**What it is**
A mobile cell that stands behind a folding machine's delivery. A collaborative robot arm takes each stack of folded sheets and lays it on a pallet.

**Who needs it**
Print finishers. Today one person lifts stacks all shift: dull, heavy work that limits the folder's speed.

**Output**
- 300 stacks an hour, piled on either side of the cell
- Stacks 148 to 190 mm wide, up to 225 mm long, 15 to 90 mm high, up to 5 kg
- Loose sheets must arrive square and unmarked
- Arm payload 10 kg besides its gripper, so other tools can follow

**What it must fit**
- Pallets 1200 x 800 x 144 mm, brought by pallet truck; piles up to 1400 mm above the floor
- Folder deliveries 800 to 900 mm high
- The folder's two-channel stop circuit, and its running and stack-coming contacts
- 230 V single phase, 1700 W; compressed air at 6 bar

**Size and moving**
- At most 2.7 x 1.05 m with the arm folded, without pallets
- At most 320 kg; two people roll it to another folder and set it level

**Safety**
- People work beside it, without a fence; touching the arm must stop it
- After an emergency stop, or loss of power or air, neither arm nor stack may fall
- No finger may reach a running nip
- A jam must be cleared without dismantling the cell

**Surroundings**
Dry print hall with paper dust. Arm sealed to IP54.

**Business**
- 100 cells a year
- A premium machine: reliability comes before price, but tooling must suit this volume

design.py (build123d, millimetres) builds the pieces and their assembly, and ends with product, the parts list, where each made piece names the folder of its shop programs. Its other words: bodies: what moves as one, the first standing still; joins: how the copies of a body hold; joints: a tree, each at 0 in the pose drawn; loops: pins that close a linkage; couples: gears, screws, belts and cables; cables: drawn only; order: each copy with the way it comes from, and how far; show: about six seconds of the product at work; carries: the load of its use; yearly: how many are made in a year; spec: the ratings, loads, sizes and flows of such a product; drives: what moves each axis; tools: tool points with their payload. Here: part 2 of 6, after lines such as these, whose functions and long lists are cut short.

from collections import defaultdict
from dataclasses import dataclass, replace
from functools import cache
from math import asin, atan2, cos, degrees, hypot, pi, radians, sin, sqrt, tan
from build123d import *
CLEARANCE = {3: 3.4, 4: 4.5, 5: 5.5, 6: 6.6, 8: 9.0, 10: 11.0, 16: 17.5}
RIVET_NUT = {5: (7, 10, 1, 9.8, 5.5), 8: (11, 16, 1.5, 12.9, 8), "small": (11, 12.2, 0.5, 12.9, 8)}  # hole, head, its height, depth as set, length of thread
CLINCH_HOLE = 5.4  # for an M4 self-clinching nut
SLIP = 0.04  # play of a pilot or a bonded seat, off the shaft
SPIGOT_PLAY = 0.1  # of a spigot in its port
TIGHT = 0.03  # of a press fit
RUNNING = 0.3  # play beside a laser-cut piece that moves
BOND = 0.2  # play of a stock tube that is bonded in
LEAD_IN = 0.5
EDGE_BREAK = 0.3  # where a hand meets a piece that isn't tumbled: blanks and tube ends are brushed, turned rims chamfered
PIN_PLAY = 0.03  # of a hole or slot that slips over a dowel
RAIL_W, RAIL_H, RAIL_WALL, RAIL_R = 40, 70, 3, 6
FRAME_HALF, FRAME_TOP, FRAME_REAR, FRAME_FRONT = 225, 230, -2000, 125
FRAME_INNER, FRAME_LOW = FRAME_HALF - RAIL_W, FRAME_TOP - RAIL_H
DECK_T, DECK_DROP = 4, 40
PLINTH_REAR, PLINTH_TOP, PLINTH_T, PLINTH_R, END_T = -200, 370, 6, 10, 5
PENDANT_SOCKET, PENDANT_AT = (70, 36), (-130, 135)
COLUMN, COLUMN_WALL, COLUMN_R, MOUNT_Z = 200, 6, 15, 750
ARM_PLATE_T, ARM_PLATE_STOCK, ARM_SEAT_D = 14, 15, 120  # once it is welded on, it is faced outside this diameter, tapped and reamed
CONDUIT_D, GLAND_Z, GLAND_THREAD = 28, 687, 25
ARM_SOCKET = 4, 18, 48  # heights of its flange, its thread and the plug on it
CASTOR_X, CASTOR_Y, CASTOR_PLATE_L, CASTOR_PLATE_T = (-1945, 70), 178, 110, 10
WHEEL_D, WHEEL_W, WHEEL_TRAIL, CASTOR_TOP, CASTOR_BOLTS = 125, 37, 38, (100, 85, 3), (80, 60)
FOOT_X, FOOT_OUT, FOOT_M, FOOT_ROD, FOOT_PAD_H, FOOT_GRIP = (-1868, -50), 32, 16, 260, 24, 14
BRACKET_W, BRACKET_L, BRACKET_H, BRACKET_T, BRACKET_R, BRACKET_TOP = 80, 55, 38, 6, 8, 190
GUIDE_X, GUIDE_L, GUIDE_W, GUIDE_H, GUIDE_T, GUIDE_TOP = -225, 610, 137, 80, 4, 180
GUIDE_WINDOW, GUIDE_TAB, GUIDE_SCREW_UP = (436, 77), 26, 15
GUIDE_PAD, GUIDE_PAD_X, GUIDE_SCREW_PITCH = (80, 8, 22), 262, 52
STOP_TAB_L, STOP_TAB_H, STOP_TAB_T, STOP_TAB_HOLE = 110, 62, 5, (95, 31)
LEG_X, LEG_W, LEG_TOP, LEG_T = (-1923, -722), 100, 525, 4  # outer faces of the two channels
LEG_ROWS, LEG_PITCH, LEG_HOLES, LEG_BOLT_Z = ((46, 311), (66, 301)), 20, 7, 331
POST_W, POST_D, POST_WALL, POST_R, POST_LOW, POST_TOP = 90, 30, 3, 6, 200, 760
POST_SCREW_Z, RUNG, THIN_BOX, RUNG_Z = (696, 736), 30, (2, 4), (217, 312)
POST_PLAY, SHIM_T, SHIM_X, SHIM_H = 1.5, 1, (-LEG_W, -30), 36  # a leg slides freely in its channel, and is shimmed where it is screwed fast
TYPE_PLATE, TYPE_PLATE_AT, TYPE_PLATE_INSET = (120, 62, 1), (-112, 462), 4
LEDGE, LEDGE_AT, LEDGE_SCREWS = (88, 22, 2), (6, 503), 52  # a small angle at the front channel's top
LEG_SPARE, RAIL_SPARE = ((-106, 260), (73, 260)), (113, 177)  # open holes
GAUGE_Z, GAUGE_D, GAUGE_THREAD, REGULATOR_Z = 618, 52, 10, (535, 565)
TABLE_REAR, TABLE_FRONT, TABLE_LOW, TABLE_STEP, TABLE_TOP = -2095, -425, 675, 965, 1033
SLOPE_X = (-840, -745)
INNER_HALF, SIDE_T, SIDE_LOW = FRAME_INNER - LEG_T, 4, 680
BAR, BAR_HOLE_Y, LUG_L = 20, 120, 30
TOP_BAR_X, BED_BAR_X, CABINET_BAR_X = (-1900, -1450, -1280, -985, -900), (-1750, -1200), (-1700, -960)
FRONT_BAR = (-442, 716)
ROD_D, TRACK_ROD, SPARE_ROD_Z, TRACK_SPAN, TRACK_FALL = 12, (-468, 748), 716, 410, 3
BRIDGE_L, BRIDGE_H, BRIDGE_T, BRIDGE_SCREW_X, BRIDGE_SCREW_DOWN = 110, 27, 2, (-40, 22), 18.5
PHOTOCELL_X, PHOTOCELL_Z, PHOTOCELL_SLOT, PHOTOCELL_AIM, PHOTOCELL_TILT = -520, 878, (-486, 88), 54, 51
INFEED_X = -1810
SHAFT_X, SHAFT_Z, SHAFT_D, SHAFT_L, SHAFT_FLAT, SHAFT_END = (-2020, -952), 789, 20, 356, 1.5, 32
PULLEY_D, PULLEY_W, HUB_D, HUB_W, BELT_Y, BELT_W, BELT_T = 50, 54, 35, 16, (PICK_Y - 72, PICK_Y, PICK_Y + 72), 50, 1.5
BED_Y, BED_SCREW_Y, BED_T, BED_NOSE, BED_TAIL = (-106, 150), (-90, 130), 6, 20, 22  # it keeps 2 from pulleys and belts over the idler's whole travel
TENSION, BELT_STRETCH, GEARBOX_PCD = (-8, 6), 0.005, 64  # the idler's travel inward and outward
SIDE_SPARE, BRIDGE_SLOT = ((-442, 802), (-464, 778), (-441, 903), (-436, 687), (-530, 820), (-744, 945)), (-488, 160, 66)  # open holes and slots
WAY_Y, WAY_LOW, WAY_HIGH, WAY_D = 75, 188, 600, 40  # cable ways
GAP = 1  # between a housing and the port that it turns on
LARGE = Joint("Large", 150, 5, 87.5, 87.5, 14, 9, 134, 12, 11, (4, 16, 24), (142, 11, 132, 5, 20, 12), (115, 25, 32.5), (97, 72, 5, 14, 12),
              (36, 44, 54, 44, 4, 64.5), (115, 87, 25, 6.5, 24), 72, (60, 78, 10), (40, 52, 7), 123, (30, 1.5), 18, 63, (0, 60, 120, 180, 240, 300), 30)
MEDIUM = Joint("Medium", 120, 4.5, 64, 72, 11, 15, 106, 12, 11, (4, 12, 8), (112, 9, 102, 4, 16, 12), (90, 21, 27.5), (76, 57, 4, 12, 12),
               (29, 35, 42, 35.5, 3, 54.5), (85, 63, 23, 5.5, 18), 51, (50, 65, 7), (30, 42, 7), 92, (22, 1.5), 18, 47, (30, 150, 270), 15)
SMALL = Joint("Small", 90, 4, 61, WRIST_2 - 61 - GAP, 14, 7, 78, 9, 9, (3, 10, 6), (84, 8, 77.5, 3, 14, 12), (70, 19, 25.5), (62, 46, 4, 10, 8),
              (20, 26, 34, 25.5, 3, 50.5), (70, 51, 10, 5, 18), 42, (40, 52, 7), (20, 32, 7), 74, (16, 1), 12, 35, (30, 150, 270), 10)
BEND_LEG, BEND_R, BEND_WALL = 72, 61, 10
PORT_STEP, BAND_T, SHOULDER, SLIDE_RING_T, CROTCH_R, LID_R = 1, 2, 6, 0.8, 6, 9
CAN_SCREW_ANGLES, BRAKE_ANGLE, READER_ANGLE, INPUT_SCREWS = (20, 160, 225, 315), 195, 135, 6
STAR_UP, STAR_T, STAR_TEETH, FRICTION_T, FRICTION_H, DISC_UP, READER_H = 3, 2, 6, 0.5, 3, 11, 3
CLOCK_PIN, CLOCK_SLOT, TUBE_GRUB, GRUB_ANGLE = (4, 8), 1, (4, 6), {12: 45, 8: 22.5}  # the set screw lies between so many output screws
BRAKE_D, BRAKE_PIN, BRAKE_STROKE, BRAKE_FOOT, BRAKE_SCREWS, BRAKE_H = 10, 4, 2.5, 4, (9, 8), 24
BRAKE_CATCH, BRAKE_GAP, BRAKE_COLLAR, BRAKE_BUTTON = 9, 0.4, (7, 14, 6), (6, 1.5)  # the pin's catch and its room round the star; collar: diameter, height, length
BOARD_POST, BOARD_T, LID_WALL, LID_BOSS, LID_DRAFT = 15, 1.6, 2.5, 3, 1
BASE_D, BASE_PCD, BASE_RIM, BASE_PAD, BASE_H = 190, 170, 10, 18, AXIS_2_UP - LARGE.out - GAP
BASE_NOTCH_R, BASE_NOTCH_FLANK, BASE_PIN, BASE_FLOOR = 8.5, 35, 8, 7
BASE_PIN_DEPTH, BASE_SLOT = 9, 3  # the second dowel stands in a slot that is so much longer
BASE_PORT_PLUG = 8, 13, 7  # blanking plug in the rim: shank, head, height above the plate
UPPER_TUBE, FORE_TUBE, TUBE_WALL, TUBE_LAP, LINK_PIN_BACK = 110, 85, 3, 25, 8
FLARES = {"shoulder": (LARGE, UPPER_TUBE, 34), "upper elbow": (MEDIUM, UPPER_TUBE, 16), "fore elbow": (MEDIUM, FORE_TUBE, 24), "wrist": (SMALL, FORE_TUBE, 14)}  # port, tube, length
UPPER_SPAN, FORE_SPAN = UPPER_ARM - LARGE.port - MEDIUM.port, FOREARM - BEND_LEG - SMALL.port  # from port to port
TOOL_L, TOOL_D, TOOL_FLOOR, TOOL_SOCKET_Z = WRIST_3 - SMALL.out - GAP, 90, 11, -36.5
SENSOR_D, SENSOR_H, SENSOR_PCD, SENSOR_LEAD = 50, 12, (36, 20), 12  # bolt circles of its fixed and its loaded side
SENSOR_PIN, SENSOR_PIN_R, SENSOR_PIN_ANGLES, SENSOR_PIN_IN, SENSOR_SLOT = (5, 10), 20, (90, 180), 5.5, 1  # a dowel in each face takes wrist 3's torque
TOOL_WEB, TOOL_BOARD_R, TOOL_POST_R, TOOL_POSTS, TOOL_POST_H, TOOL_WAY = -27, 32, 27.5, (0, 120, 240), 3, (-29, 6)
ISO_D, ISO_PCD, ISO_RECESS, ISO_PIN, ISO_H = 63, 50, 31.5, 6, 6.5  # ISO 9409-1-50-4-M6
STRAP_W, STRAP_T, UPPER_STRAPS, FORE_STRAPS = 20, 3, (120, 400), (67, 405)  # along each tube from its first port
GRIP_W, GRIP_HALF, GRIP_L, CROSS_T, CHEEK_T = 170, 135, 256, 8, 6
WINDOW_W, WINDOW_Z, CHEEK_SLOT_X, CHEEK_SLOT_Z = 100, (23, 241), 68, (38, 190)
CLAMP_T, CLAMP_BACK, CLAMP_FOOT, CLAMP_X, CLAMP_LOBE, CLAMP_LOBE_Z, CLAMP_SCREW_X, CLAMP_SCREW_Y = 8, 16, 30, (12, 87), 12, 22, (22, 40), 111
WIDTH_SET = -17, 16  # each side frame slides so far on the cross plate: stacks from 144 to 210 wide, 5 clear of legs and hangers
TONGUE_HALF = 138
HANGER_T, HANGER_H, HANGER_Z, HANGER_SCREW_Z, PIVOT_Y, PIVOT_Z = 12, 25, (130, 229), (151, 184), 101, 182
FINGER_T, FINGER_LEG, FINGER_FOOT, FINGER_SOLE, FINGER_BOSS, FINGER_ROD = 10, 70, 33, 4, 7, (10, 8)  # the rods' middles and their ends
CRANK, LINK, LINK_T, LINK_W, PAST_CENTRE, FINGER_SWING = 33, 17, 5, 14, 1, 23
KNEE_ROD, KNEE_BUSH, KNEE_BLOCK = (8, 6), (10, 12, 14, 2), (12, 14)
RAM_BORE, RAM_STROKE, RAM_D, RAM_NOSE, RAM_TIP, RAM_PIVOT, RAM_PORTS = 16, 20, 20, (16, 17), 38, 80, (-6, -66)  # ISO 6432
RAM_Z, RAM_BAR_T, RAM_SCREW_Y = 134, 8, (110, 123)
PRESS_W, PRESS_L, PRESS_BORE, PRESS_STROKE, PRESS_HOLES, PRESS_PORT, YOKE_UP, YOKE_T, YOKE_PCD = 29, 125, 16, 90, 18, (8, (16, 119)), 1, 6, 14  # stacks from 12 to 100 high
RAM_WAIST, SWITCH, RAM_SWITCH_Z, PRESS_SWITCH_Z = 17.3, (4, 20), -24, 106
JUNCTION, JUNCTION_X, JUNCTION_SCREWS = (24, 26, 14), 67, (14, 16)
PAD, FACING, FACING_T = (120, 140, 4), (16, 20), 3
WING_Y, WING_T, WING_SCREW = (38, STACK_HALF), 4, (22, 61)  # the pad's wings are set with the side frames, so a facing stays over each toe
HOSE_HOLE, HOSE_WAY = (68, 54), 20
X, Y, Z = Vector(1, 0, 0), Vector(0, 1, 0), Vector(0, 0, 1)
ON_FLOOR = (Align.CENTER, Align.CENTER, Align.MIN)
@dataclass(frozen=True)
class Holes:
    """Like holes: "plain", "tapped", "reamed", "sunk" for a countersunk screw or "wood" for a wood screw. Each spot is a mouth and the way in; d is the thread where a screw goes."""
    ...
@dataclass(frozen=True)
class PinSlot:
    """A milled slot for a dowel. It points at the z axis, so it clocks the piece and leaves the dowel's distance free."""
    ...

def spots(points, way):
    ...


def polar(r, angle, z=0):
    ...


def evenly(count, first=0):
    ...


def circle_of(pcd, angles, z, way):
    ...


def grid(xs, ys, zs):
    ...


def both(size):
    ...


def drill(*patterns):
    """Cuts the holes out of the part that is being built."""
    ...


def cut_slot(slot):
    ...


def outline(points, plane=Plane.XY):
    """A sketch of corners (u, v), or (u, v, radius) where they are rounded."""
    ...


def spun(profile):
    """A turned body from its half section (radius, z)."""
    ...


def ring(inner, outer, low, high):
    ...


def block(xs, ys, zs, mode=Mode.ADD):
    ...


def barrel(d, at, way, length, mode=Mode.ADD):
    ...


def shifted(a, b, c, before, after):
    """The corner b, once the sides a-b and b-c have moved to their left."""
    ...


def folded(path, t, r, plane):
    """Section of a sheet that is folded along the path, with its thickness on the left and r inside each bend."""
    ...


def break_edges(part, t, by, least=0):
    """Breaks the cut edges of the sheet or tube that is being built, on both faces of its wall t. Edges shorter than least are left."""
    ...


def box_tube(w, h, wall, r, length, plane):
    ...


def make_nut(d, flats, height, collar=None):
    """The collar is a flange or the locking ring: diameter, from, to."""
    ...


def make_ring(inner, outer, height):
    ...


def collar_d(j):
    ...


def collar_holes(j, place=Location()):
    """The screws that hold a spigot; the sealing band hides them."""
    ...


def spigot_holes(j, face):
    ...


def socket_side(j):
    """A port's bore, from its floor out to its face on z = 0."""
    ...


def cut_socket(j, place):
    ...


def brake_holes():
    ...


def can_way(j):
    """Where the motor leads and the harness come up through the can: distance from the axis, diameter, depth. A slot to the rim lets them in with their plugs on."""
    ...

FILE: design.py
def make_brake_solenoid():
    low = STAR_UP + STAR_T + 1
    with BuildPart() as solenoid:
        barrel(BRAKE_D, (0, 0, low), Z, BRAKE_H - low)
        block((BRAKE_SCREWS[0] - 4, BRAKE_SCREWS[0] + 3), both(BRAKE_SCREWS[1] + 3), (0, BRAKE_FOOT))
        block((3, BRAKE_SCREWS[0]), both(3), (low, low + 7))
        block((BRAKE_SCREWS[0] - 4, BRAKE_SCREWS[0]), both(3), (0, low))
        barrel(BRAKE_PIN + 0.1, (0, 0, 0), Z, BRAKE_H, Mode.SUBTRACT)
        barrel(BRAKE_COLLAR[0] + 0.1, (0, 0, BRAKE_COLLAR[1]), Z, BRAKE_COLLAR[2] + BRAKE_STROKE, Mode.SUBTRACT)
        drill(brake_holes())
    return solenoid.part


def make_brake_pin():
    """Drawn free: down, with its catch under the star. Without power its spring lifts the catch between the teeth.
    With the lid off and the link propped, a finger on the button frees the joint."""
    (collar, collar_z, collar_l), (button, button_t), top = BRAKE_COLLAR, BRAKE_BUTTON, BRAKE_H + LEAD_IN
    with BuildPart() as pin:
        barrel(BRAKE_CATCH, (0, 0, BRAKE_GAP), Z, STAR_UP - 2 * BRAKE_GAP)
        barrel(BRAKE_PIN, (0, 0, BRAKE_GAP), Z, top - BRAKE_GAP)
        barrel(collar, (0, 0, collar_z), Z, collar_l)
        barrel(button, (0, 0, top), Z, button_t)
    return pin.part


def plug_places(j):
    """The sockets on a drive board. The two for 48 V lie flat, "tube" with its mouth toward +x and "way" toward -x; each has a bus socket beside it."""
    power = {"Large": ((-12, -33), (14, 34)), "Medium": ((0, -28), (13, 25)), "Small": ((-7.5, -21), (10.5, 19.5))}[j.name]
    bus = {"Large": ((-14, -47), (-12, 48)), "Medium": ((-11, -40), (-17, 38)), "Small": ((-14, -6), (-17, 29))}[j.name]
    return dict(zip(("tube", "way", "tube bus", "way bus"), power + bus)) | {
        "motor": (j.post_r - (11 if len(j.post_angles) > 3 else 5.5), -2), "brake": tuple(polar(j.pin_r + 1, BRAKE_ANGLE + 32))[:2]}


def make_drive_board(j):
    with BuildPart() as board:
        with BuildSketch() as shape:
            Circle(j.board_r)
            with Locations((0, can_way(j)[0] + j.way / 2 + 1)):
                RectangleRounded(j.way, 2 * j.way, 4, mode=Mode.SUBTRACT)  # the leads come up here
            with PolarLocations(j.pin_r, 1, BRAKE_ANGLE):
                if j.board_r < j.pin_r + 15:
                    SlotCenterPoint((10, 0), (0, 0), BRAKE_D + 2, mode=Mode.SUBTRACT)
                else:
                    Circle(BRAKE_D / 2 + 1, mode=Mode.SUBTRACT)
            Circle(j.tube[0] / 2 - j.tube[1], mode=Mode.SUBTRACT)
            with Locations(*[polar(j.post_r, a) for a in j.post_angles]):
                Circle(1.6, mode=Mode.SUBTRACT)
        extrude(amount=BOARD_T)
    return board.part


# ================================================================ links
def base_profile():
    j, r = LARGE, BASE_D / 2
    floor = BASE_H - j.grip - LEAD_IN
    return [(r - 21, 0), (r - LEAD_IN, 0), (r, LEAD_IN), (r, BASE_RIM), (j.od / 2, BASE_H - j.band), (collar_d(j) / 2, BASE_H - j.band), (collar_d(j) / 2, BASE_H),
            *[(u, BASE_H + v) for u, v in socket_side(j)[::-1]], (15, floor), (15, floor - BASE_FLOOR), (r - 31, floor - BASE_FLOOR)]


def base_notch(angle):
    """Corners of the pointed recess round a bolt."""
    apex, reach = BASE_PCD / 2 - BASE_NOTCH_R / sin(radians(BASE_NOTCH_FLANK)), 50
    flank = [polar(apex, angle) + polar(reach, angle + side) for side in both(BASE_NOTCH_FLANK)]
    return [(*tuple(polar(apex, angle))[:2], BASE_NOTCH_R), *[tuple(p)[:2] for p in flank]]


def base_holes():
    return [Holes("plain", 8.5, BASE_PAD, circle_of(BASE_PCD, evenly(4, 45), BASE_PAD, -Z)),
            Holes("reamed", BASE_PIN + PIN_PLAY, BASE_PIN_DEPTH, circle_of(BASE_PCD, [90], 0, Z), True),
            collar_holes(LARGE, Pos(0, 0, BASE_H)),
            Holes("plain", CLEARANCE[6], BASE_FLOOR, circle_of(BASE_D / 2, evenly(2), BASE_H - LARGE.grip - LEAD_IN, -Z)),  # they hold it on the mill
            Holes("plain", BASE_PORT_PLUG[0], 25, spots([(BASE_D / 2, 0, BASE_PORT_PLUG[2])], -X))]


def base_slot():
    return PinSlot(BASE_PIN + PIN_PLAY, BASE_SLOT, BASE_PIN_DEPTH, polar(BASE_PCD / 2, 270), Z)


def make_arm_base():
    with BuildPart() as base:
        add(spun(base_profile()))
        for angle in evenly(4, 45):
            extrude(outline(base_notch(angle), Plane.XY.offset(BASE_PAD)), BASE_H, mode=Mode.SUBTRACT)
        drill(*base_holes())
        cut_slot(base_slot())
    return base.part


def flare_profile(name):
    j, tube, length = FLARES[name]
    r, plug, rim = (j.spigot - SPIGOT_PLAY) / 2, tube / 2 - TUBE_WALL - 0.75 * BOND, j.od / 2 - PORT_STEP
    throat, way, end, lip = j.spigot / 2 - 1.4 * j.radial[1] + 2, plug - 3, length + TUBE_LAP, tube / 2 + 1
    inside = [(way, end), (way, length), (throat, 0), (throat, -j.grip)] if throat > way else [(way, end), (way, 8), (throat, 2), (throat, -j.grip)]
    return [(r - LEAD_IN, -j.grip), (r, LEAD_IN - j.grip), (r, 0), (rim - EDGE_BREAK, 0), (rim, EDGE_BREAK), (rim, 7), (lip, length - 2),
            (lip, length - EDGE_BREAK), (lip - EDGE_BREAK, length), (plug, length), (plug, end - 1), (plug - 1, end), *inside]


def link_pin(tube, z, outer):
    """The dowel that clocks a ring in its tube while the bond cures; it is on the side that faces away."""
    return Holes("reamed", CLOCK_PIN[0], TUBE_WALL + 0.5, spots([(0, (not outer) * TUBE_WALL - tube / 2, z)], Y))


def flare_holes(name):
    j, tube, length = FLARES[name]
    return [spigot_holes(j, 0), link_pin(tube, length + LINK_PIN_BACK, False)]


def make_flare(name):
    with BuildPart() as flare:
        add(spun(flare_profile(name)))
        drill(*flare_holes(name))
    return flare.part


UPPER_TUBE_L = UPPER_SPAN - FLARES["shoulder"][2] - FLARES["upper elbow"][2]
FORE_TUBE_L = FORE_SPAN - FLARES["fore elbow"][2] - FLARES["wrist"][2]


def link_tube_holes(d, length):
    return [link_pin(d, z, True) for z in (LINK_PIN_BACK, length - LINK_PIN_BACK)]


def make_link_tube(d, length):
    with BuildPart() as tube:
        add(make_ring(d - 2 * TUBE_WALL, d, length))
        drill(*link_tube_holes(d, length))
    return tube.part


BEND_PORTS = Pos(0, 0, BEND_LEG), Pos(0, BEND_LEG, 0) * Rot(-90, 0, 0)


def bend_body(d, leg=BEND_LEG):
    with BuildPart() as body:
        with BuildSketch(Plane.XY.offset(BEND_R)):
            Circle(d / 2)
        revolve(axis=Axis((0, BEND_R, BEND_R), X), revolution_arc=90)
        for way in (Z, Y):
            barrel(d, way * BEND_R, way, leg - BEND_R)
    return body.part


@cache
def make_elbow_bend():
    d = MEDIUM.od - 2 * PORT_STEP
    with BuildPart() as bend:
        add(bend_body(d))
        add(bend_body(d - 2 * BEND_WALL), mode=Mode.SUBTRACT)
        for place in BEND_PORTS:
            cut_socket(MEDIUM, place)
            drill(collar_holes(MEDIUM, place))
    return bend.part


SENSOR_Z = TOOL_FLOOR - TOOL_L, TOOL_FLOOR - TOOL_L + SENSOR_H  # its loaded face and its fixed face
TOOL_ROOM = SMALL.spigot / 2 - SHOULDER


def tool_housing_profile():
    j, r, end, pilot = SMALL, TOOL_D / 2, SENSOR_Z[0] + GAP, (SENSOR_D + SLIP) / 2
    return [(TOOL_ROOM, end), (r - LEAD_IN, end), (r, end + LEAD_IN), (r, -j.band - 2), (collar_d(j) / 2, -j.band - 1), (collar_d(j) / 2, 0), *socket_side(j)[::-1],
            (TOOL_ROOM, -j.grip - LEAD_IN), (TOOL_ROOM, TOOL_WEB), (SENSOR_LEAD / 2, TOOL_WEB), (SENSOR_LEAD / 2, SENSOR_Z[1]), (pilot, SENSOR_Z[1]),
            (pilot, SENSOR_Z[1] - 0.7), (pilot + 0.3, SENSOR_Z[1] - 1), (TOOL_ROOM, SENSOR_Z[1] - 1)]


def tool_housing_holes():
    """For the sensor, the board's screws, the socket's lead, the socket and the port's screws."""
    web = TOOL_WEB - SENSOR_Z[1] + 1
    return [Holes("sunk", 4, web - 1, circle_of(SENSOR_PCD[0], evenly(4, 45), TOOL_WEB, -Z)), Holes("tapped", 3, web, circle_of(2 * TOOL_POST_R, TOOL_POSTS, TOOL_WEB, -Z)),
            Holes("plain", TOOL_WAY[1], web, spots([(TOOL_WAY[0], 0, TOOL_WEB)], -Z)),
            Holes("tapped", 8, TOOL_D / 2 - TOOL_ROOM + 0.5, spots([(-TOOL_D / 2, 0, TOOL_SOCKET_Z)], X)), collar_holes(SMALL)]


def make_tool_housing():
    with BuildPart() as housing:
        add(spun(tool_housing_profile()))
        drill(*tool_housing_holes())
        cut_slot(sensor_slots()[0])
    return housing.part


def sensor_threads():
    return [Holes("tapped", 4, 6.5, circle_of(pcd, evenly(4, first), z, way)) for pcd, first, z, way in zip(SENSOR_PCD, (45, 0), SENSOR_Z[::-1], (-Z, Z))]


def sensor_pins():
    """In its fixed and its loaded face."""
    return Holes("reamed", SENSOR_PIN[0], SENSOR_PIN_IN, [(polar(SENSOR_PIN_R, a, z), way) for a, z, way in zip(SENSOR_PIN_ANGLES, SENSOR_Z[::-1], (-Z, Z))], True)


def sensor_slots():
    """Through the housing's web, and in the flange's back."""
    depths = TOOL_WEB - SENSOR_Z[1], SENSOR_PIN[1] - SENSOR_PIN_IN + LEAD_IN
    return [PinSlot(SENSOR_PIN[0] + PIN_PLAY, SENSOR_SLOT, depth, at, -way) for depth, (at, way) in zip(depths, sensor_pins().spots)]


def make_force_sensor():
    with BuildPart() as sensor:
        barrel(SENSOR_D, Z * SENSOR_Z[0], Z, SENSOR_H)
        drill(*sensor_threads(), sensor_pins())
    return sensor.part


def make_tool_board():
    with BuildPart() as board:
        with BuildSketch():
            Circle(TOOL_BOARD_R)
            with Locations((TOOL_WAY[0] - 4, 0)):
                SlotCenterToCenter(8, TOOL_WAY[1], mode=Mode.SUBTRACT)  # the socket's lead comes up here
            Circle(SENSOR_LEAD / 4, mode=Mode.SUBTRACT)
            with Locations(*[polar(TOOL_POST_R, a) for a in TOOL_POSTS]):
                Circle(1.6, mode=Mode.SUBTRACT)
        extrude(amount=BOARD_T)
    return board.part


TOOL_PLUGS = {"power": (10, -15), "bus": (17, 9), "socket": (-18, 0), "sensor": (3, 9)}


def tool_flange_profile():
    """It hangs on the force sensor alone; its collar runs clear inside the housing."""
    r, step, floor, collar, pilot = TOOL_D / 2, ISO_H - TOOL_L, SENSOR_Z[0], TOOL_ROOM - GAP, (SENSOR_D + SLIP) / 2
    return [(0, step), (ISO_RECESS / 2, step), (ISO_RECESS / 2, LEAD_IN - TOOL_L), (ISO_RECESS / 2 + LEAD_IN, -TOOL_L), (ISO_D / 2 - LEAD_IN, -TOOL_L), (ISO_D / 2, LEAD_IN - TOOL_L),
            (ISO_D / 2, step), (r - 2, step), (r, step + 2), (r, floor - EDGE_BREAK), (r - EDGE_BREAK, floor), (collar, floor), (collar, floor + 2),
            (pilot + LEAD_IN, floor + 2), (pilot, floor + 2 - LEAD_IN), (pilot, floor), (0, floor)]


def tool_flange_holes():
    return [Holes("tapped", 6, TOOL_FLOOR + 2, circle_of(ISO_PCD, evenly(4, 45), -TOOL_L, Z)),
            Holes("reamed", ISO_PIN, 7, circle_of(ISO_PCD, [0], -TOOL_L, Z), True),
            Holes("sunk", 4, TOOL_FLOOR - ISO_H, circle_of(SENSOR_PCD[1], evenly(4), ISO_H - TOOL_L, Z))]


def make_tool_flange():
    with BuildPart() as flange:
        add(spun(tool_flange_profile()))
        drill(*tool_flange_holes())
        cut_slot(sensor_slots()[1])
    return flange.part


def make_tool_socket():
    with BuildPart() as socket:
        add(spun([(0, -9), (4, -9), (4, 0), (5.5, 0), (5.5, 3), (4, 3), (4, 10), (3, 10), (3, 4), (0, 4)]))
    return socket.part


def make_tool_plug():
    """An elbow plug on the socket's thread, its lead toward +x."""
    with BuildPart() as plug:
        add(spun([(4, 4), (5.5, 4), (5.5, 22, 3), (0, 22), (0, 10), (4, 10)]))
        barrel(8, (0, 0, 17), X, 12)
    return plug.part


def make_rim_plug():
    shank_d, head, _ = BASE_PORT_PLUG
    return spun([(0, -8), (shank_d / 2 - LEAD_IN, -8), (shank_d / 2 + TIGHT, -7), (shank_d / 2 + TIGHT, 0), (head / 2, 0), (head / 2, 2, 1), (0, 2)])


def make_conduit_holder(d, reach):
    """A strap round the arm, with a saddle and a ring for the conduit at +x."""
    with BuildPart() as holder:
        with BuildSketch():
            Circle(d / 2 + STRAP_T)
            with Locations((reach, 0)):
                Circle(CONDUIT_D / 2 + 5)
            add(outline([(0.3 * d, -0.34 * d), (d / 2 + 9, -13), (reach, -13), (reach, 13), (d / 2 + 9, 13), (0.3 * d, 0.34 * d)]))
            Circle(d / 2, mode=Mode.SUBTRACT)
            with Locations((reach, 0)):
                Circle(CONDUIT_D / 2 + 0.5, mode=Mode.SUBTRACT)
        extrude(amount=STRAP_W / 2, both=True)
    return holder.part


# ================================================================ gripper
CHEEK_Y = GRIP_HALF - CHEEK_T  # inner face of a side frame
RAM_Y, KNEE_Z = PIVOT_Y + sqrt(LINK**2 - PAST_CENTRE**2), PIVOT_Z + CRANK + PAST_CENTRE
HANGER_X = CHEEK_SLOT_X - HANGER_T / 2
LINK_X = HANGER_X - RUNNING - LINK_T
FINGER_X = LINK_X - RUNNING - FINGER_T
BUSH_X = HANGER_X + HANGER_T + RUNNING
PRESS_PLACE = Pos(0, 0, CROSS_T) * Rot(0, 0, 45)  # turned, so that the flange's screws stay in reach
PAD_Z = CROSS_T + PRESS_L + YOKE_UP + YOKE_T


def cross_plate_holes():
    feet = [((PRESS_PLACE * Pos(at - Z * CROSS_T)).position, way) for at, way in press_threads().spots]
    return [Holes("sunk", 6, CROSS_T, circle_of(ISO_PCD, evenly(4, 45), CROSS_T, -Z)), Holes("reamed", ISO_PIN, CROSS_T, circle_of(ISO_PCD, [0], CROSS_T, -Z)),
            Holes("sunk", 4, CROSS_T, feet), Holes("plain", CLEARANCE[3], CROSS_T, [(at + X * JUNCTION_X, way) for at, way in junction_threads().spots])]


def clamp_screws(y, z):
    return grid([s * x for s in (-1, 1) for x in CLAMP_SCREW_X], [y], [z])


def make_cross_plate():
    with BuildPart() as plate:
        with BuildSketch():
            Rectangle(GRIP_W, 2 * (GRIP_HALF + WIDTH_SET[0]))
            RectangleRounded(2 * (CHEEK_SLOT_X - CLAMP_LOBE - 6.5), 2 * TONGUE_HALF, 2)  # the clamps' lobes pass beside these tongues
            with Locations(*[p for y in both(CLAMP_SCREW_Y + sum(WIDTH_SET) / 2) for p in clamp_screws(y, 0)]):
                SlotCenterToCenter(WIDTH_SET[1] - WIDTH_SET[0], CLEARANCE[6], rotation=90, mode=Mode.SUBTRACT)
            with Locations((0, -80), (0, 80)):
                RectangleRounded(26, 44, 8, mode=Mode.SUBTRACT)
            with Locations(HOSE_HOLE):
                Circle(HOSE_WAY / 2, mode=Mode.SUBTRACT)
        extrude(amount=CROSS_T)
        drill(*cross_plate_holes())
    return plate.part


def cheek_holes():
    return Holes("plain", CLEARANCE[5], CHEEK_T, spots(grid(both(CHEEK_SLOT_X), [0], [CLAMP_LOBE_Z]), Y))


def make_gripper_cheek():
    half, (low, high) = WINDOW_W / 2, WINDOW_Z
    with BuildPart() as cheek:
        with BuildSketch(Plane.XZ):
            add(outline([(-GRIP_W / 2, CROSS_T), (GRIP_W / 2, CROSS_T), (GRIP_W / 2, GRIP_L, 3), (-GRIP_W / 2, GRIP_L, 3)]))
            add(outline([(-half, low, 36), (half, low, 36), (half, high, 10), (-half, high, 10)]), mode=Mode.SUBTRACT)
            with Locations(*[(x, sum(CHEEK_SLOT_Z) / 2) for x in both(CHEEK_SLOT_X)]):
                SlotCenterToCenter(CHEEK_SLOT_Z[1] - CHEEK_SLOT_Z[0], CLEARANCE[6], rotation=90, mode=Mode.SUBTRACT)
        extrude(amount=-CHEEK_T)
        drill(cheek_holes())
    return cheek.part


def clamp_outline(hand):
    (near, far), (inner, outer), tip = CLAMP_X, (CHEEK_SLOT_X + x for x in both(CLAMP_LOBE)), CLAMP_LOBE_Z + CLAMP_LOBE
    corners = [(near, -CLAMP_BACK, 4), (far, -CLAMP_BACK, 4), (far, 6, 4), (outer, 12, 6), (outer, tip, 10), (inner, tip, 10), (inner, 0, 6), (near, 0, 2)]
    return [(hand * x, z, r) for x, z, r in corners]


def clamp_holes(hand):
    return [Holes("tapped", 5, CLAMP_T, spots([(hand * CHEEK_SLOT_X, 0, CLAMP_LOBE_Z)], Y)),
            Holes("tapped", 6, 10, spots([(hand * x, CLAMP_SCREW_Y - GRIP_HALF, 0) for x in CLAMP_SCREW_X], -Z), True)]


def make_corner_clamp(hand):
    with BuildPart() as clamp:
        extrude(outline(clamp_outline(hand), Plane.XZ.offset(-CLAMP_T)), CLAMP_T + CLAMP_FOOT)
        block(both(GRIP_W), (-CLAMP_FOOT, 0), (0, GRIP_L), Mode.SUBTRACT)
        drill(*clamp_holes(hand))
    return clamp.part


def ram_screws(x):
    """Through a hanger whose face lies at x, into the bar that carries the ram."""
    return spots(grid([x], RAM_SCREW_Y, [RAM_Z + RAM_BAR_T / 2]), X * (1 if x < 0 else -1))


def hanger_holes():
    return [Holes("reamed", FINGER_ROD[1] + 0.1, HANGER_T, spots([(HANGER_T / 2, PIVOT_Y, PIVOT_Z)], -X)),
            Holes("tapped", 6, 12, spots(grid([0], [CHEEK_Y], HANGER_SCREW_Z), -Y), True),
            Holes("plain", CLEARANCE[4], HANGER_T, ram_screws(HANGER_T / 2))]


def make_finger_hanger():
    (low, high), back, nose = HANGER_Z, CHEEK_Y - HANGER_H, PIVOT_Y - FINGER_BOSS
    with BuildPart() as hanger:
        with BuildSketch(Plane.YZ):
            add(outline([(CHEEK_Y, low), (CHEEK_Y, high), (nose, high, 8), (nose, PIVOT_Z - 7, 8), (back, PIVOT_Z - 22, 8), (back, low, 2)]))
            with Locations((RAM_Y, KNEE_Z - RAM_STROKE / 2)):  # guides the knee, and takes the links' thrust off the ram
                SlotCenterToCenter(RAM_STROKE + 1, KNEE_BUSH[0] + RUNNING, rotation=90, mode=Mode.SUBTRACT)
        extrude(amount=HANGER_T / 2, both=True)
        drill(*hanger_holes())
    return hanger.part


def finger_holes():
    return Holes("reamed", FINGER_ROD[1], FINGER_T, spots(grid([FINGER_T], [0], (0, CRANK)), -X))


def make_finger():
    """An L on a high pivot: its foot swings out sideways from under the stack, and dips only 7."""
    r, sole = FINGER_BOSS, FINGER_LEG + FINGER_SOLE
    with BuildPart() as finger:
        extrude(outline([(-r, -r, 6), (r, -r, 6), (r, 5, 6), (r - 3, 11, 6), (r - 3, CRANK - 11, 6), (r, CRANK - 5, 6), (r, CRANK + 6, 6), (-2, sole, 5),
                         (8 - FINGER_FOOT, sole, 10), (-FINGER_FOOT, sole - 1.5, 1), (-FINGER_FOOT, FINGER_LEG, 1), (-r, FINGER_LEG, 1)], Plane.YZ), FINGER_T)
        drill(finger_holes())
    return finger.part


def link_holes():
    return [Holes("reamed", d + 0.1, LINK_T, spots([(LINK_T, y, 0)], -X)) for d, y in ((FINGER_ROD[1], 0), (KNEE_ROD[1], LINK))]


def make_toggle_link():
    with BuildPart() as link:
        with BuildSketch(Plane.YZ):
            with Locations((LINK / 2, 0)):
                SlotCenterToCenter(LINK, LINK_W)
        extrude(amount=LINK_T)
        drill(*link_holes())
    return link.part


RODS = {"Pivot": (*FINGER_ROD, FINGER_X, HANGER_X + HANGER_T - 1), "Crank": (*FINGER_ROD, FINGER_X, LINK_X + LINK_T),
        "Knee": (*KNEE_ROD, LINK_X - RUNNING, BUSH_X + KNEE_BUSH[3])}  # diameters of middle and ends; from the middle to a shoulder and to an end
RAM_END = RAM_Z + RAM_TIP + RAM_STROKE  # of the rod's thread, run out
BLOCK_Z = RAM_END - 10, KNEE_Z + 7


def make_rod(d, length):
    with BuildPart() as rod:
        Cylinder(d / 2, length, align=ON_FLOOR)
    return rod.part


def make_gripper_rod(name):
    """What is pressed on its ends goes over a lead-in, up to a shoulder."""
    d, end_d, shoulder, end = RODS[name]
    r = (end_d + TIGHT) / 2
    half = [(d / 2, shoulder), (r, shoulder), (r, end - LEAD_IN), (r - LEAD_IN, end), (0, end)]
    return spun([*half, *[(u, -z) for u, z in half[::-1]]])


def make_knee_bush():
    d, length, flange, thick = KNEE_BUSH
    return spun([(KNEE_ROD[1] / 2, thick - length), (d / 2, thick - length), (d / 2, 0), (flange / 2, 0), (flange / 2, thick), (KNEE_ROD[1] / 2, thick)])


def knee_block_holes():
    return [Holes("tapped", 6, 13, spots([(0, 0, BLOCK_Z[0])], Z), True), Holes("reamed", KNEE_ROD[0] + 0.1, KNEE_BLOCK[0], spots([(KNEE_BLOCK[0] / 2, 0, KNEE_Z)], -X))]


def make_knee_block():
    with BuildPart() as knee:
        block(both(KNEE_BLOCK[0] / 2), both(KNEE_BLOCK[1] / 2), BLOCK_Z)
        drill(*knee_block_holes())
    return knee.part


def ram_bar_holes():
    return [Holes("tapped", 4, 10, ram_screws(HANGER_X) + ram_screws(-HANGER_X), True), Holes("plain", RAM_NOSE[0] + 0.5, RAM_BAR_T, spots([(0, RAM_Y, RAM_Z)], Z))]


def make_ram_bar():
    with BuildPart() as bar:
        block(both(HANGER_X), (CHEEK_Y - HANGER_H, CHEEK_Y), (RAM_Z, RAM_Z + RAM_BAR_T))
        drill(*ram_bar_holes())
    return bar.part


def ram_ports():
    return Holes("tapped", 5, 5, spots(grid([RAM_D / 2], [0], RAM_PORTS), -X))


def make_ram_barrel():
    """The shoulder behind its nose lies on z = 0."""
    (nose, tall), r, rear = RAM_NOSE, RAM_D / 2, 8 - RAM_PIVOT
    with BuildPart() as ram:
        add(spun([(0, rear), (r, rear), (r, rear + 12), (RAM_WAIST / 2, rear + 12), (RAM_WAIST / 2, -12), (r, -12), (r, 0), (nose / 2, 0), (nose / 2, tall), (3.05, tall), (3.05, -12),
                  (RAM_BORE / 2, -12), (RAM_BORE / 2, -22 - RAM_STROKE), (0, -22 - RAM_STROKE)]))
        extrude(outline([(-8, rear), (-8, rear - 16, 7), (8, rear - 16, 7), (8, rear)], Plane.XZ), 6, both=True)  # rear eye
        barrel(6, (0, -6, -RAM_PIVOT), Y, 12, Mode.SUBTRACT)
        drill(ram_ports())
    return ram.part


def make_ram_rod():
    return spun([(0, -22), (RAM_BORE / 2 - 0.05, -22), (RAM_BORE / 2 - 0.05, -12), (3, -12), (3, RAM_END - RAM_Z), (0, RAM_END - RAM_Z)])


def make_ram_switch():
    """On its spring clip; it closes only when the toggle is past centre."""
    side, length = SWITCH
    with BuildPart() as switch:
        add(spun(ring(RAM_WAIST, RAM_WAIST + 2, -3, 3)))
        block((0, RAM_D), both(RAM_D), both(3), Mode.SUBTRACT)
        block((-RAM_WAIST / 2 - side - 1, -RAM_WAIST / 2 - 0.1), both(side / 2), both(length / 2))
    return switch.part


def make_press_switch():
    """It closes when the pad has found no stack."""
    side, length = SWITCH
    with BuildPart() as switch:
        block(both(side / 2), (-PRESS_W / 2, side - PRESS_W / 2), (PRESS_SWITCH_Z - length / 2, PRESS_SWITCH_Z + length / 2))
    return switch.part


def junction_threads():
    return Holes("tapped", 3, 6, spots(grid(*(both(pitch / 2) for pitch in JUNCTION_SCREWS), [0]), Z))


def make_junction():
    with BuildPart() as box:
        Box(*JUNCTION, align=ON_FLOOR)
        fillet(box.edges().filter_by(Axis.Z), 2)
        drill(junction_threads())
    return box.part


def press_threads():
    return Holes("tapped", 4, 10, spots([(s, s, 0) for s in both(PRESS_HOLES / 2)], Z))


def press_ports():
    return Holes("tapped", 5, 4, spots(grid([PRESS_PORT[0]], [PRESS_W / 2], PRESS_PORT[1]), -Y))

PRESS_GUIDES = [(s, -s) for s in both(PRESS_HOLES / 2)]


def make_press_body():
    with BuildPart() as body:
        block(both(PRESS_W / 2), both(PRESS_W / 2), (0, PRESS_L))
        chamfer(body.edges().filter_by(Axis.Z), 1)
        block(both(SWITCH[0] / 2), (-PRESS_W, SWITCH[0] - PRESS_W / 2), (0, PRESS_L), Mode.SUBTRACT)  # for its switch
        barrel(8.1, (0, 0, PRESS_L), -Z, 14, Mode.SUBTRACT)
        barrel(PRESS_BORE, (0, 0, PRESS_L - 14), -Z, PRESS_STROKE + 10, Mode.SUBTRACT)
        for at in PRESS_GUIDES:
            barrel(4.1, (*at, PRESS_L), -Z, PRESS_STROKE + 24, Mode.SUBTRACT)
        drill(press_threads(), press_ports())
    return body.part


def yoke_threads():
    return Holes("tapped", 3, YOKE_T, circle_of(YOKE_PCD, evenly(2), PAD_Z - CROSS_T, -Z))


def make_press_yoke():
    low, top = PRESS_L - PRESS_STROKE - 24, PRESS_L + YOKE_UP
    with BuildPart() as yoke:
        block(both(PRESS_W / 2), both(PRESS_W / 2), (top, top + YOKE_T))
        barrel(8, (0, 0, low), Z, top - low)
        barrel(PRESS_BORE - 0.1, (0, 0, low), Z, 10)
        for at in PRESS_GUIDES:
            barrel(4, (*at, top), -Z, top - low - 2)
        drill(yoke_threads())
    return yoke.part


def pad_holes():
    """For the yoke's screws, and for the wings' nuts."""
    return [Holes("sunk", 3, PAD[2], circle_of(YOKE_PCD, evenly(2, 45), PAD[2], -Z)), Holes("plain", CLINCH_HOLE, PAD[2], spots(grid(*map(both, WING_SCREW), [0]), Z))]


def make_press_pad():
    with BuildPart() as pad:
        with BuildSketch():
            RectangleRounded(PAD[0], PAD[1], 12)
            with PolarLocations(ISO_PCD / 2, 4, 45):  # a key reaches the flange's screws through these
                Circle(4, mode=Mode.SUBTRACT)
        extrude(amount=PAD[2])
        drill(*pad_holes())
    return pad.part


def make_pad_wing():
    inner, outer = WING_Y
    with BuildPart() as wing:
        with BuildSketch():
            with Locations((0, (inner + outer) / 2)):
                RectangleRounded(PAD[0], outer - inner, 2)
            with Locations(*[(x, WING_SCREW[1] - sum(WIDTH_SET) / 2) for x in both(WING_SCREW[0])]):
                SlotCenterToCenter(WIDTH_SET[1] - WIDTH_SET[0], CLEARANCE[4], rotation=90, mode=Mode.SUBTRACT)
        extrude(amount=WING_T)
    return wing.part


def make_pad_facing():
    with BuildPart() as facing:
        with BuildSketch():
            RectangleRounded(*FACING, 2)
        extrude(amount=FACING_T)
    return facing.part


# ================================================================ base frame
RAIL_L = FRAME_FRONT - FRAME_REAR


def rail_holes():
    x, z = RAIL_SPARE
    return Holes("plain", 6, RAIL_W, spots([(x - FRAME_REAR, -RAIL_W / 2, z - FRAME_LOW - RAIL_H / 2)], Y))


def make_rail():
    with BuildPart() as rail:
        add(box_tube(RAIL_W, RAIL_H, RAIL_WALL, RAIL_R, RAIL_L, Plane.YZ))
        drill(rail_holes())
    return rail.part


def make_cross_tube():
    return box_tube(RAIL_W, RAIL_H, RAIL_WALL, RAIL_R, 2 * FRAME_INNER, Plane.YZ)


def make_tube_plug():
    with BuildPart() as plug:
        with BuildSketch(Plane.YZ):
            RectangleRounded(RAIL_W, RAIL_H, RAIL_R)
        extrude(amount=-4)
        add(box_tube(RAIL_W - 2 * RAIL_WALL - 4, RAIL_H - 2 * RAIL_WALL - 4, 1.5, 2, 16, Plane.YZ))
        for x in (4, 9, 14):  # ribs, as they lie squeezed in the tube
            add(box_tube(RAIL_W - 2 * RAIL_WALL + TIGHT, RAIL_H - 2 * RAIL_WALL + TIGHT, 2.5, RAIL_R - RAIL_WALL, 1.5, Plane.YZ.offset(x)))
    return plug.part


def channel(half, drop, t, r, length):
    """An upturned U along x, its top on z = 0."""
    with BuildPart() as part:
        extrude(folded([(half, -drop), (half, 0), (-half, 0), (-half, -drop)], t, r, Plane.YZ), length)
    return part.part


def make_deck(broken=EDGE_BREAK):
    with BuildPart() as deck:
        add(channel(FRAME_INNER, DECK_DROP, DECK_T, DECK_T, PLINTH_REAR - LEG_X[1]))
        break_edges(deck, DECK_T, broken)
    return deck.part


PLINTH_H = PLINTH_TOP - FRAME_TOP + DECK_DROP


def make_plinth(broken=EDGE_BREAK):
    with BuildPart() as plinth:
        with Locations((PLINTH_REAR, 0, 0)):
            add(channel(FRAME_INNER, PLINTH_H, PLINTH_T, PLINTH_R, FRAME_FRONT - PLINTH_REAR))
        with BuildSketch():
            Circle(WAY_D / 2)
            with Locations(PENDANT_AT):
                RectangleRounded(PENDANT_SOCKET[0] - 8, PENDANT_SOCKET[1] - 8, 4)
        extrude(amount=-PLINTH_T, mode=Mode.SUBTRACT)
        break_edges(plinth, PLINTH_T, broken)
    return plinth.part


def make_socket_cover():
    with BuildPart() as cover:
        with BuildSketch():
            RectangleRounded(*PENDANT_SOCKET, 6)
        extrude(amount=4)
        with BuildSketch():
            RectangleRounded(PENDANT_SOCKET[0] - 8, PENDANT_SOCKET[1] - 8, 4)
        extrude(amount=-PLINTH_T)
        with BuildSketch(Plane.XY.offset(-PLINTH_T)):  # barb
            RectangleRounded(PENDANT_SOCKET[0] - 6.6, PENDANT_SOCKET[1] - 6.6, 4.7)
        extrude(amount=-4, taper=20)
    return cover.part


def make_plinth_back(broken=EDGE_BREAK):
    half = FRAME_INNER - PLINTH_T
    with BuildPart() as plate:
        extrude(outline([(-half, -PLINTH_H), (half, -PLINTH_H), (half, -PLINTH_T, PLINTH_R), (-half, -PLINTH_T, PLINTH_R)], Plane.YZ), END_T)
        break_edges(plate, END_T, broken)
    return plate.part


def make_end_plate(broken=EDGE_BREAK):
    half = [(FRAME_HALF, FRAME_LOW, RAIL_R), (FRAME_HALF, FRAME_TOP, RAIL_R), (FRAME_INNER, FRAME_TOP, 3), (FRAME_INNER, PLINTH_TOP, PLINTH_R + PLINTH_T)]
    with BuildPart() as plate:
        extrude(outline([*half, *[(-y, z, r) for y, z, r in half[::-1]]], Plane.YZ), END_T)
        break_edges(plate, END_T, broken)
    return plate.part


COLUMN_L = MOUNT_Z - ARM_PLATE_T - PLINTH_TOP
ARM_ISLAND = Z * (ARM_PLATE_STOCK - ARM_PLATE_T)  # the plate's middle stays as rolled, inside the base's hollow


def column_holes():
    return Holes("tapped", GLAND_THREAD, COLUMN_WALL, spots([(COLUMN / 2, 0, GLAND_Z - PLINTH_TOP)], -X))


def make_column():
    with BuildPart() as column:
        add(box_tube(COLUMN, COLUMN, COLUMN_WALL, COLUMN_R, COLUMN_L, Plane.XY))
        drill(column_holes())
    return column.part


def arm_plate_holes():
    return [Holes("tapped", 8, ARM_PLATE_T, circle_of(BASE_PCD, evenly(4, 45), 0, -Z)), Holes("reamed", BASE_PIN, BASE_PIN_DEPTH, circle_of(BASE_PCD, evenly(2, 90), 0, -Z), True),
            Holes("tapped", GLAND_THREAD, ARM_PLATE_STOCK, spots([ARM_ISLAND], -Z))]


def arm_plate_blank(thickness):
    with BuildPart() as blank:
        with BuildSketch(Plane.XY.offset(-ARM_PLATE_T)):
            RectangleRounded(COLUMN, COLUMN, COLUMN_R)
        extrude(amount=thickness)
    return blank.part


def make_arm_plate():
    with BuildPart() as plate:
        add(arm_plate_blank(ARM_PLATE_T))
        barrel(ARM_SEAT_D, (0, 0, 0), Z, ARM_ISLAND.Z)
        drill(*arm_plate_holes())
    return plate.part


def make_conduit_gland():
    r, neck = CONDUIT_D / 2, GLAND_THREAD / 2
    with BuildPart() as gland:
        add(spun([(neck - 2, -10), (neck, -10), (neck, 0), (r + 9, 0), (r + 9, 6), (r + 6, 8), (r + 5, 26), (r + 0.5, 26), (r + 0.5, 2), (neck - 2, 2)]))
    return gland.part


def make_base_socket():
    flange, top, _ = ARM_SOCKET
    with BuildPart() as socket:
        with BuildSketch():
            RegularPolygon(15, 6, major_radius=False)
        extrude(amount=flange)
        barrel(GLAND_THREAD, (0, 0, 0), -Z, 12)
        barrel(23, (0, 0, flange), Z, top - flange)
    return socket.part


def make_base_plug():
    flange, top, end = ARM_SOCKET
    return spun([(11.5, flange + 2), (14, flange + 2), (14, top + 6), (11.5, top + 8), (11.5, end, 3), (0, end), (0, top), (11.5, top)])


def castor_bolts(z):
    return grid(both(CASTOR_BOLTS[0] / 2), both(CASTOR_BOLTS[1] / 2), [z])


def castor_plate_holes():
    return Holes("tapped", 8, CASTOR_PLATE_T, spots([p + Y * y for y in both(CASTOR_Y) for p in castor_bolts(0)], Z))


def make_castor_plate(broken=EDGE_BREAK):
    with BuildPart() as plate:
        with BuildSketch():
            RectangleRounded(CASTOR_PLATE_L, 2 * FRAME_HALF - 4, 5)
        extrude(amount=CASTOR_PLATE_T)
        break_edges(plate, CASTOR_PLATE_T, broken)
        drill(castor_plate_holes())
    return plate.part


CASTOR_H = FRAME_LOW - CASTOR_PLATE_T


def castor_holes():
    return Holes("plain", CLEARANCE[8], CASTOR_TOP[2], spots(castor_bolts(CASTOR_H - CASTOR_TOP[2]), Z))


def make_castor_top():
    with BuildPart() as top:
        with BuildSketch(Plane.XY.offset(CASTOR_H)):
            RectangleRounded(*CASTOR_TOP[:2], 8)
        extrude(amount=-CASTOR_TOP[2])
        add(spun([(0, CASTOR_H), (0, CASTOR_H - 22), (9, CASTOR_H - 22), (9, CASTOR_H - 19.2), (6, CASTOR_H - 19.2), (6, CASTOR_H - 8), (29, CASTOR_H - 8), (24, CASTOR_H)]))  # race and king pin
        drill(castor_holes())
    return top.part


def make_castor_fork():
    crown, axle, leg = CASTOR_H - 16, WHEEL_D / 2, WHEEL_W / 2 + 0.5
    with BuildPart() as fork:
        extrude(outline([(28, crown), (-34, crown), (-WHEEL_TRAIL - 16, axle - 14, 10), (-WHEEL_TRAIL + 12, axle - 14, 10)], Plane.XZ), leg + 3, both=True)
        block(both(WHEEL_D), both(leg), (0, crown - 3), Mode.SUBTRACT)
        barrel(10, (-WHEEL_TRAIL, -leg - 8, axle), Y, 2 * leg + 16)
        barrel(64, (0, 0, crown), Z, 7.9)  # swivel race
        barrel(12.2, (0, 0, crown - 3), Z, 11, Mode.SUBTRACT)
    return fork.part


def make_castor_wheel():
    r, half = WHEEL_D / 2, WHEEL_W / 2
    side = [(5.05, half), (14, half), (17, half - 8), (r - 17, half - 8), (r - 13, half), (r, half, 8)]
    with BuildPart() as wheel:
        add(spun([*side, *[(p[0], -p[1], *p[2:]) for p in side[::-1]]]))
    return wheel.part


def bracket_holes():
    return Holes("plain", CLEARANCE[FOOT_M], BRACKET_T, spots([(FOOT_OUT, 0, 0)], -Z))


def make_foot_bracket():
    with BuildPart() as bracket:
        add(channel(BRACKET_W / 2, BRACKET_H, BRACKET_T, BRACKET_R, BRACKET_L))
        drill(bracket_holes())
    return bracket.part


def make_foot_pad():
    with BuildPart() as pad:
        add(spun([(0, 0), (21, 0), (21, 6), (13, 14), (13, FOOT_PAD_H), (0, FOOT_PAD_H)]))
        barrel(FOOT_M, (0, 0, FOOT_PAD_H), -Z, FOOT_GRIP, Mode.SUBTRACT)
    return pad.part


def make_star_knob(d, m, stud=0):
    """With a stud, or else with a threaded bush."""
    hub, high = 0.25 * d, 0.5 * d
    with BuildPart() as knob:
        with BuildSketch(Plane.XY.offset(hub)) as star:
            Circle(d / 2)
            with PolarLocations(0.62 * d, 7):
                Circle(0.18 * d, mode=Mode.SUBTRACT)
            fillet(star.vertices(), 0.05 * d)
        extrude(amount=high - hub)
        with Locations((0, 0, high - d)):
            Sphere(d, mode=Mode.INTERSECT)
        barrel(max(0.35 * d, m + 10 if m > 6 else 2 * m), (0, 0, 0), Z, hub)
        if stud:
            barrel(m, (0, 0, 0), -Z, stud)
        else:
            barrel(m, (0, 0, 0), Z, 1.5 * m, Mode.SUBTRACT)
    return knob.part


def guide_pad_holes():
    return Holes("tapped", 6, GUIDE_PAD[1], spots(grid(both(GUIDE_SCREW_PITCH / 2), [0], [0]), -Y))


def make_guide_pad():
    with BuildPart() as pad:
        block(both(GUIDE_PAD[0] / 2), (-GUIDE_PAD[1], 0), both(GUIDE_PAD[2] / 2))
        drill(guide_pad_holes())
    return pad.part


def guide_holes():
    return Holes("plain", CLEARANCE[6], GUIDE_T, [(at + Vector(x, GUIDE_T, GUIDE_SCREW_UP), way) for x in both(GUIDE_PAD_X) for at, way in guide_pad_holes().spots])


def make_pallet_guide(broken=EDGE_BREAK):
    with BuildPart() as guide:
        extrude(folded([(GUIDE_W, -GUIDE_H), (GUIDE_W, 0), (GUIDE_T, 0), (GUIDE_T, GUIDE_TAB)], GUIDE_T, GUIDE_T, Plane.YZ), GUIDE_L / 2, both=True)
        with BuildSketch():
            RectangleRounded(GUIDE_WINDOW[0], 2 * GUIDE_WINDOW[1], 18)
        extrude(amount=GUIDE_TAB, both=True, mode=Mode.SUBTRACT)
        break_edges(guide, GUIDE_T, broken)
        drill(guide_holes())
    return guide.part


def make_pallet_stop():
    with BuildPart() as tab:
        extrude(outline([(0, 0), (STOP_TAB_L, 0, 10), (STOP_TAB_L, STOP_TAB_H, 30), (0, STOP_TAB_H)], Plane.YZ), STOP_TAB_T / 2, both=True)
        barrel(STOP_TAB_T, (-STOP_TAB_T / 2, *STOP_TAB_HOLE), X, STOP_TAB_T, Mode.SUBTRACT)
    return tab.part


# ================================================================ legs: the channel's outer face lies on x = 0, its flanges toward -x
POST_X, POST_Y = -LEG_T - POST_PLAY - POST_W / 2, INNER_HALF - POST_PLAY - POST_D / 2


def type_plate_holes():
    w, h, t = TYPE_PLATE
    return Holes("plain", CLEARANCE[3], t, spots([p + Vector(0, *TYPE_PLATE_AT) for p in grid([t], both(w / 2 - TYPE_PLATE_INSET), both(h / 2 - TYPE_PLATE_INSET))], -X))


def make_type_plate():
    with BuildPart() as plate:
        with BuildSketch(Plane.YZ):
            with Locations(TYPE_PLATE_AT):
                RectangleRounded(*TYPE_PLATE[:2], 2)
        extrude(amount=TYPE_PLATE[2])
        drill(type_plate_holes())
    return plate.part


def ledge_holes():
    return Holes("plain", CLEARANCE[4], LEDGE[2], spots(grid([LEDGE[2]], [LEDGE_AT[0] + y for y in both(LEDGE_SCREWS / 2)], [LEDGE_AT[1]]), -X))


def make_leg_ledge():
    (length, leg, t), (y, z) = LEDGE, LEDGE_AT
    top = z + leg - 7
    with BuildPart() as angle:
        extrude(folded([(leg, top), (0, top), (0, top - leg)], t, t, Plane.XZ.offset(-y)), length / 2, both=True)
        drill(ledge_holes())
    return angle.part


def leg_channel_holes():
    behind = lambda holes: [(at - X * holes.depth, way) for at, way in holes.spots]
    return [Holes("tapped", 3, LEG_T, behind(type_plate_holes())), Holes("tapped", 4, LEG_T, behind(ledge_holes())), Holes("plain", 5, LEG_T, spots([(0, y, z) for y, z in LEG_SPARE], -X))]


def make_leg_channel(broken=EDGE_BREAK):
    with BuildPart() as leg:
        extrude(folded([(-LEG_W, -FRAME_INNER), (0, -FRAME_INNER), (0, FRAME_INNER), (-LEG_W, FRAME_INNER)], LEG_T, LEG_T, Plane.XY.offset(FRAME_LOW)), LEG_TOP - FRAME_LOW)
        with BuildSketch(Plane.XZ):
            with Locations(*[(-x, z + k * LEG_PITCH) for x, z in LEG_ROWS for k in range(LEG_HOLES)]):
                Circle(CLEARANCE[8] / 2)
        extrude(amount=FRAME_INNER, both=True, mode=Mode.SUBTRACT)
        with BuildSketch(Plane.YZ):
            with Locations((WAY_Y, WAY_LOW)):
                Circle(WAY_D / 2)
        extrude(amount=-LEG_T, mode=Mode.SUBTRACT)
        break_edges(leg, LEG_T, broken)
        drill(*leg_channel_holes())
    return leg.part


LEG_BOLTS = [(-x, z + LEG_BOLT_Z - LEG_ROWS[0][1]) for x, z in LEG_ROWS]


def make_leg_shim():
    with BuildPart() as shim:
        with BuildSketch(Plane.XZ):
            with Locations((sum(SHIM_X) / 2, sum(z for _, z in LEG_BOLTS) / 2)):
                RectangleRounded(SHIM_X[1] - SHIM_X[0], SHIM_H, 3)
            with Locations(*LEG_BOLTS):
                Circle(CLEARANCE[8] / 2, mode=Mode.SUBTRACT)
        extrude(amount=SHIM_T / 2, both=True)
    return shim.part


def post_nuts(side):
    """In the outer face: one for each row of the channel's holes, and two for the table's wall."""
    face, rows = side * POST_D / 2, [(x - POST_X, z) for x, z in LEG_BOLTS]
    return Holes("plain", RIVET_NUT[8][0], POST_WALL, spots([*[(x, face, z) for x, z in rows], *grid([0], [face], POST_SCREW_Z)], -side * Y))


def regulator_nuts():
    return Holes("plain", RIVET_NUT[5][0], POST_WALL, spots(grid([-POST_W / 2], [0], REGULATOR_Z), X))


def post_holes(side, gauge=False):
    ways = [Holes("plain", d, POST_WALL, spots([(0, face * POST_D / 2, GAUGE_Z)], -face * Y)) for d, face in ((GAUGE_THREAD + 0.5, side), (20, -side))]
    return [post_nuts(side), *([*ways, regulator_nuts()] if gauge else [])]


def make_post(side, gauge=False):
    with BuildPart() as post:
        add(box_tube(POST_W, POST_D, POST_WALL, POST_R, POST_TOP - POST_LOW, Plane.XY.offset(POST_LOW)))
        break_edges(post, POST_WALL, EDGE_BREAK)
        drill(*post_holes(side, gauge))
    return post.part


RUNG_L = 2 * POST_Y - POST_D


def make_rung():
    return box_tube(RUNG, RUNG, *THIN_BOX, RUNG_L, Plane.YZ)


def make_gauge():
    r = GAUGE_D / 2
    with BuildPart() as gauge:
        add(spun([(0, -13), (GAUGE_THREAD / 2, -13), (GAUGE_THREAD / 2, 0), (r, 0), (r, 7, 2), (r - 5, 7), (r - 5, 4), (3, 4), (3, 6), (0, 6)]))
        block(both(0.8), (0, r - 8), (4, 5))
    return gauge.part


def make_gauge_fitting():
    """It clamps the gauge to the post's wall, and takes its tube."""
    with BuildPart() as fitting:
        add(make_nut(4, 14, POST_D + 2))
        barrel(GAUGE_THREAD, (0, 0, 0), Z, 12, Mode.SUBTRACT)
    return fitting.part


def regulator_holes():
    return Holes("plain", CLEARANCE[5], 3, spots(grid([-3], [0], REGULATOR_Z), X))


REGULATOR_AT = Vector(-45, 42, 0)


def make_regulator():
    low, high = REGULATOR_Z
    with BuildPart() as unit:
        block((-3, 0), (-9, 60), (low - 40, high + 10))  # bracket
        block((REGULATOR_AT.X - 21, -3), (REGULATOR_AT.Y - 21, REGULATOR_AT.Y + 21), (low - 45, low + 10))
        with Locations(REGULATOR_AT):
            add(spun([(0, low - 135), (5, low - 135), (5, low - 125), (18, low - 120, 6), (18, low - 45), (0, low - 45)]))  # filter bowl
        barrel(16, REGULATOR_AT + Z * (low - 10), -X, 48)  # supply coupling
        barrel(20, REGULATOR_AT + Z * (low + 10), Z, 20)
        drill(regulator_holes())
    return unit.part


def make_regulator_knob():
    with BuildPart() as knob:
        barrel(38, REGULATOR_AT + Z * (REGULATOR_Z[0] + 10), Z, 66)
        fillet(knob.edges().sort_by(Axis.Z)[-1], 4)
        barrel(20, REGULATOR_AT + Z * (REGULATOR_Z[0] + 10), Z, 20, Mode.SUBTRACT)
    return knob.part


# ================================================================ table
BED_TOP = SHAFT_Z + PULLEY_D / 2 - 0.5
BAR_PLACES = {"top": [(x, TABLE_TOP - BAR / 2) for x in TOP_BAR_X], "bed": [(x, BED_TOP - BED_T - BAR / 2) for x in BED_BAR_X],
              "cabinet": [(x, SIDE_LOW + BAR / 2) for x in CABINET_BAR_X], "front": [FRONT_BAR]}
TRACK_PLACE = Pos(TRACK_ROD[0], 0, TRACK_ROD[1]) * Rot(0, TRACK_FALL, 0)
REAR_ROD = (TRACK_PLACE * Pos(-TRACK_SPAN, 0, 0)).position
ROD_PLACES = [TRACK_ROD, (REAR_ROD.X, REAR_ROD.Z), (TRACK_ROD[0], SPARE_ROD_Z)]
TIES = [*(p for places in BAR_PLACES.values() for p in places), *ROD_PLACES]
POST_SCREWS = [(x + way * POST_X, z) for x, way in zip(LEG_X, (-1, 1)) for z in POST_SCREW_Z]
GEARBOX_SCREWS = [(SHAFT_X[1] + polar(GEARBOX_PCD / 2, a).X, SHAFT_Z + polar(GEARBOX_PCD / 2, a).Y) for a in evenly(4, 45)]
BRIDGE_X = TABLE_FRONT - BRIDGE_L / 2
BRIDGE_SCREWS = [(BRIDGE_X + x, TABLE_STEP - BRIDGE_SCREW_DOWN) for x in BRIDGE_SCREW_X]


def table_outline(less=0):
    corners = [(TABLE_REAR, TABLE_LOW), (TABLE_FRONT, TABLE_LOW), (TABLE_FRONT, TABLE_STEP), (SLOPE_X[1], TABLE_STEP), (SLOPE_X[0], TABLE_TOP), (TABLE_REAR, TABLE_TOP)]
    back = [SIDE_LOW - TABLE_LOW, less, less, less + 1, less, less] if less else [0] * 6
    return [shifted(corners[k - 1], corners[k], corners[(k + 1) % 6], back[k - 1], back[k]) for k in range(6)]


def side_plate_holes():
    return [Holes("plain", CLEARANCE[6], SIDE_T, spots([(x, SIDE_T, z) for x, z in (*TIES, *GEARBOX_SCREWS, *BRIDGE_SCREWS, *SIDE_SPARE)], -Y)),
            Holes("plain", CLEARANCE[5], SIDE_T, spots([(INFEED_X, SIDE_T, PHOTOCELL_Z)], -Y))]
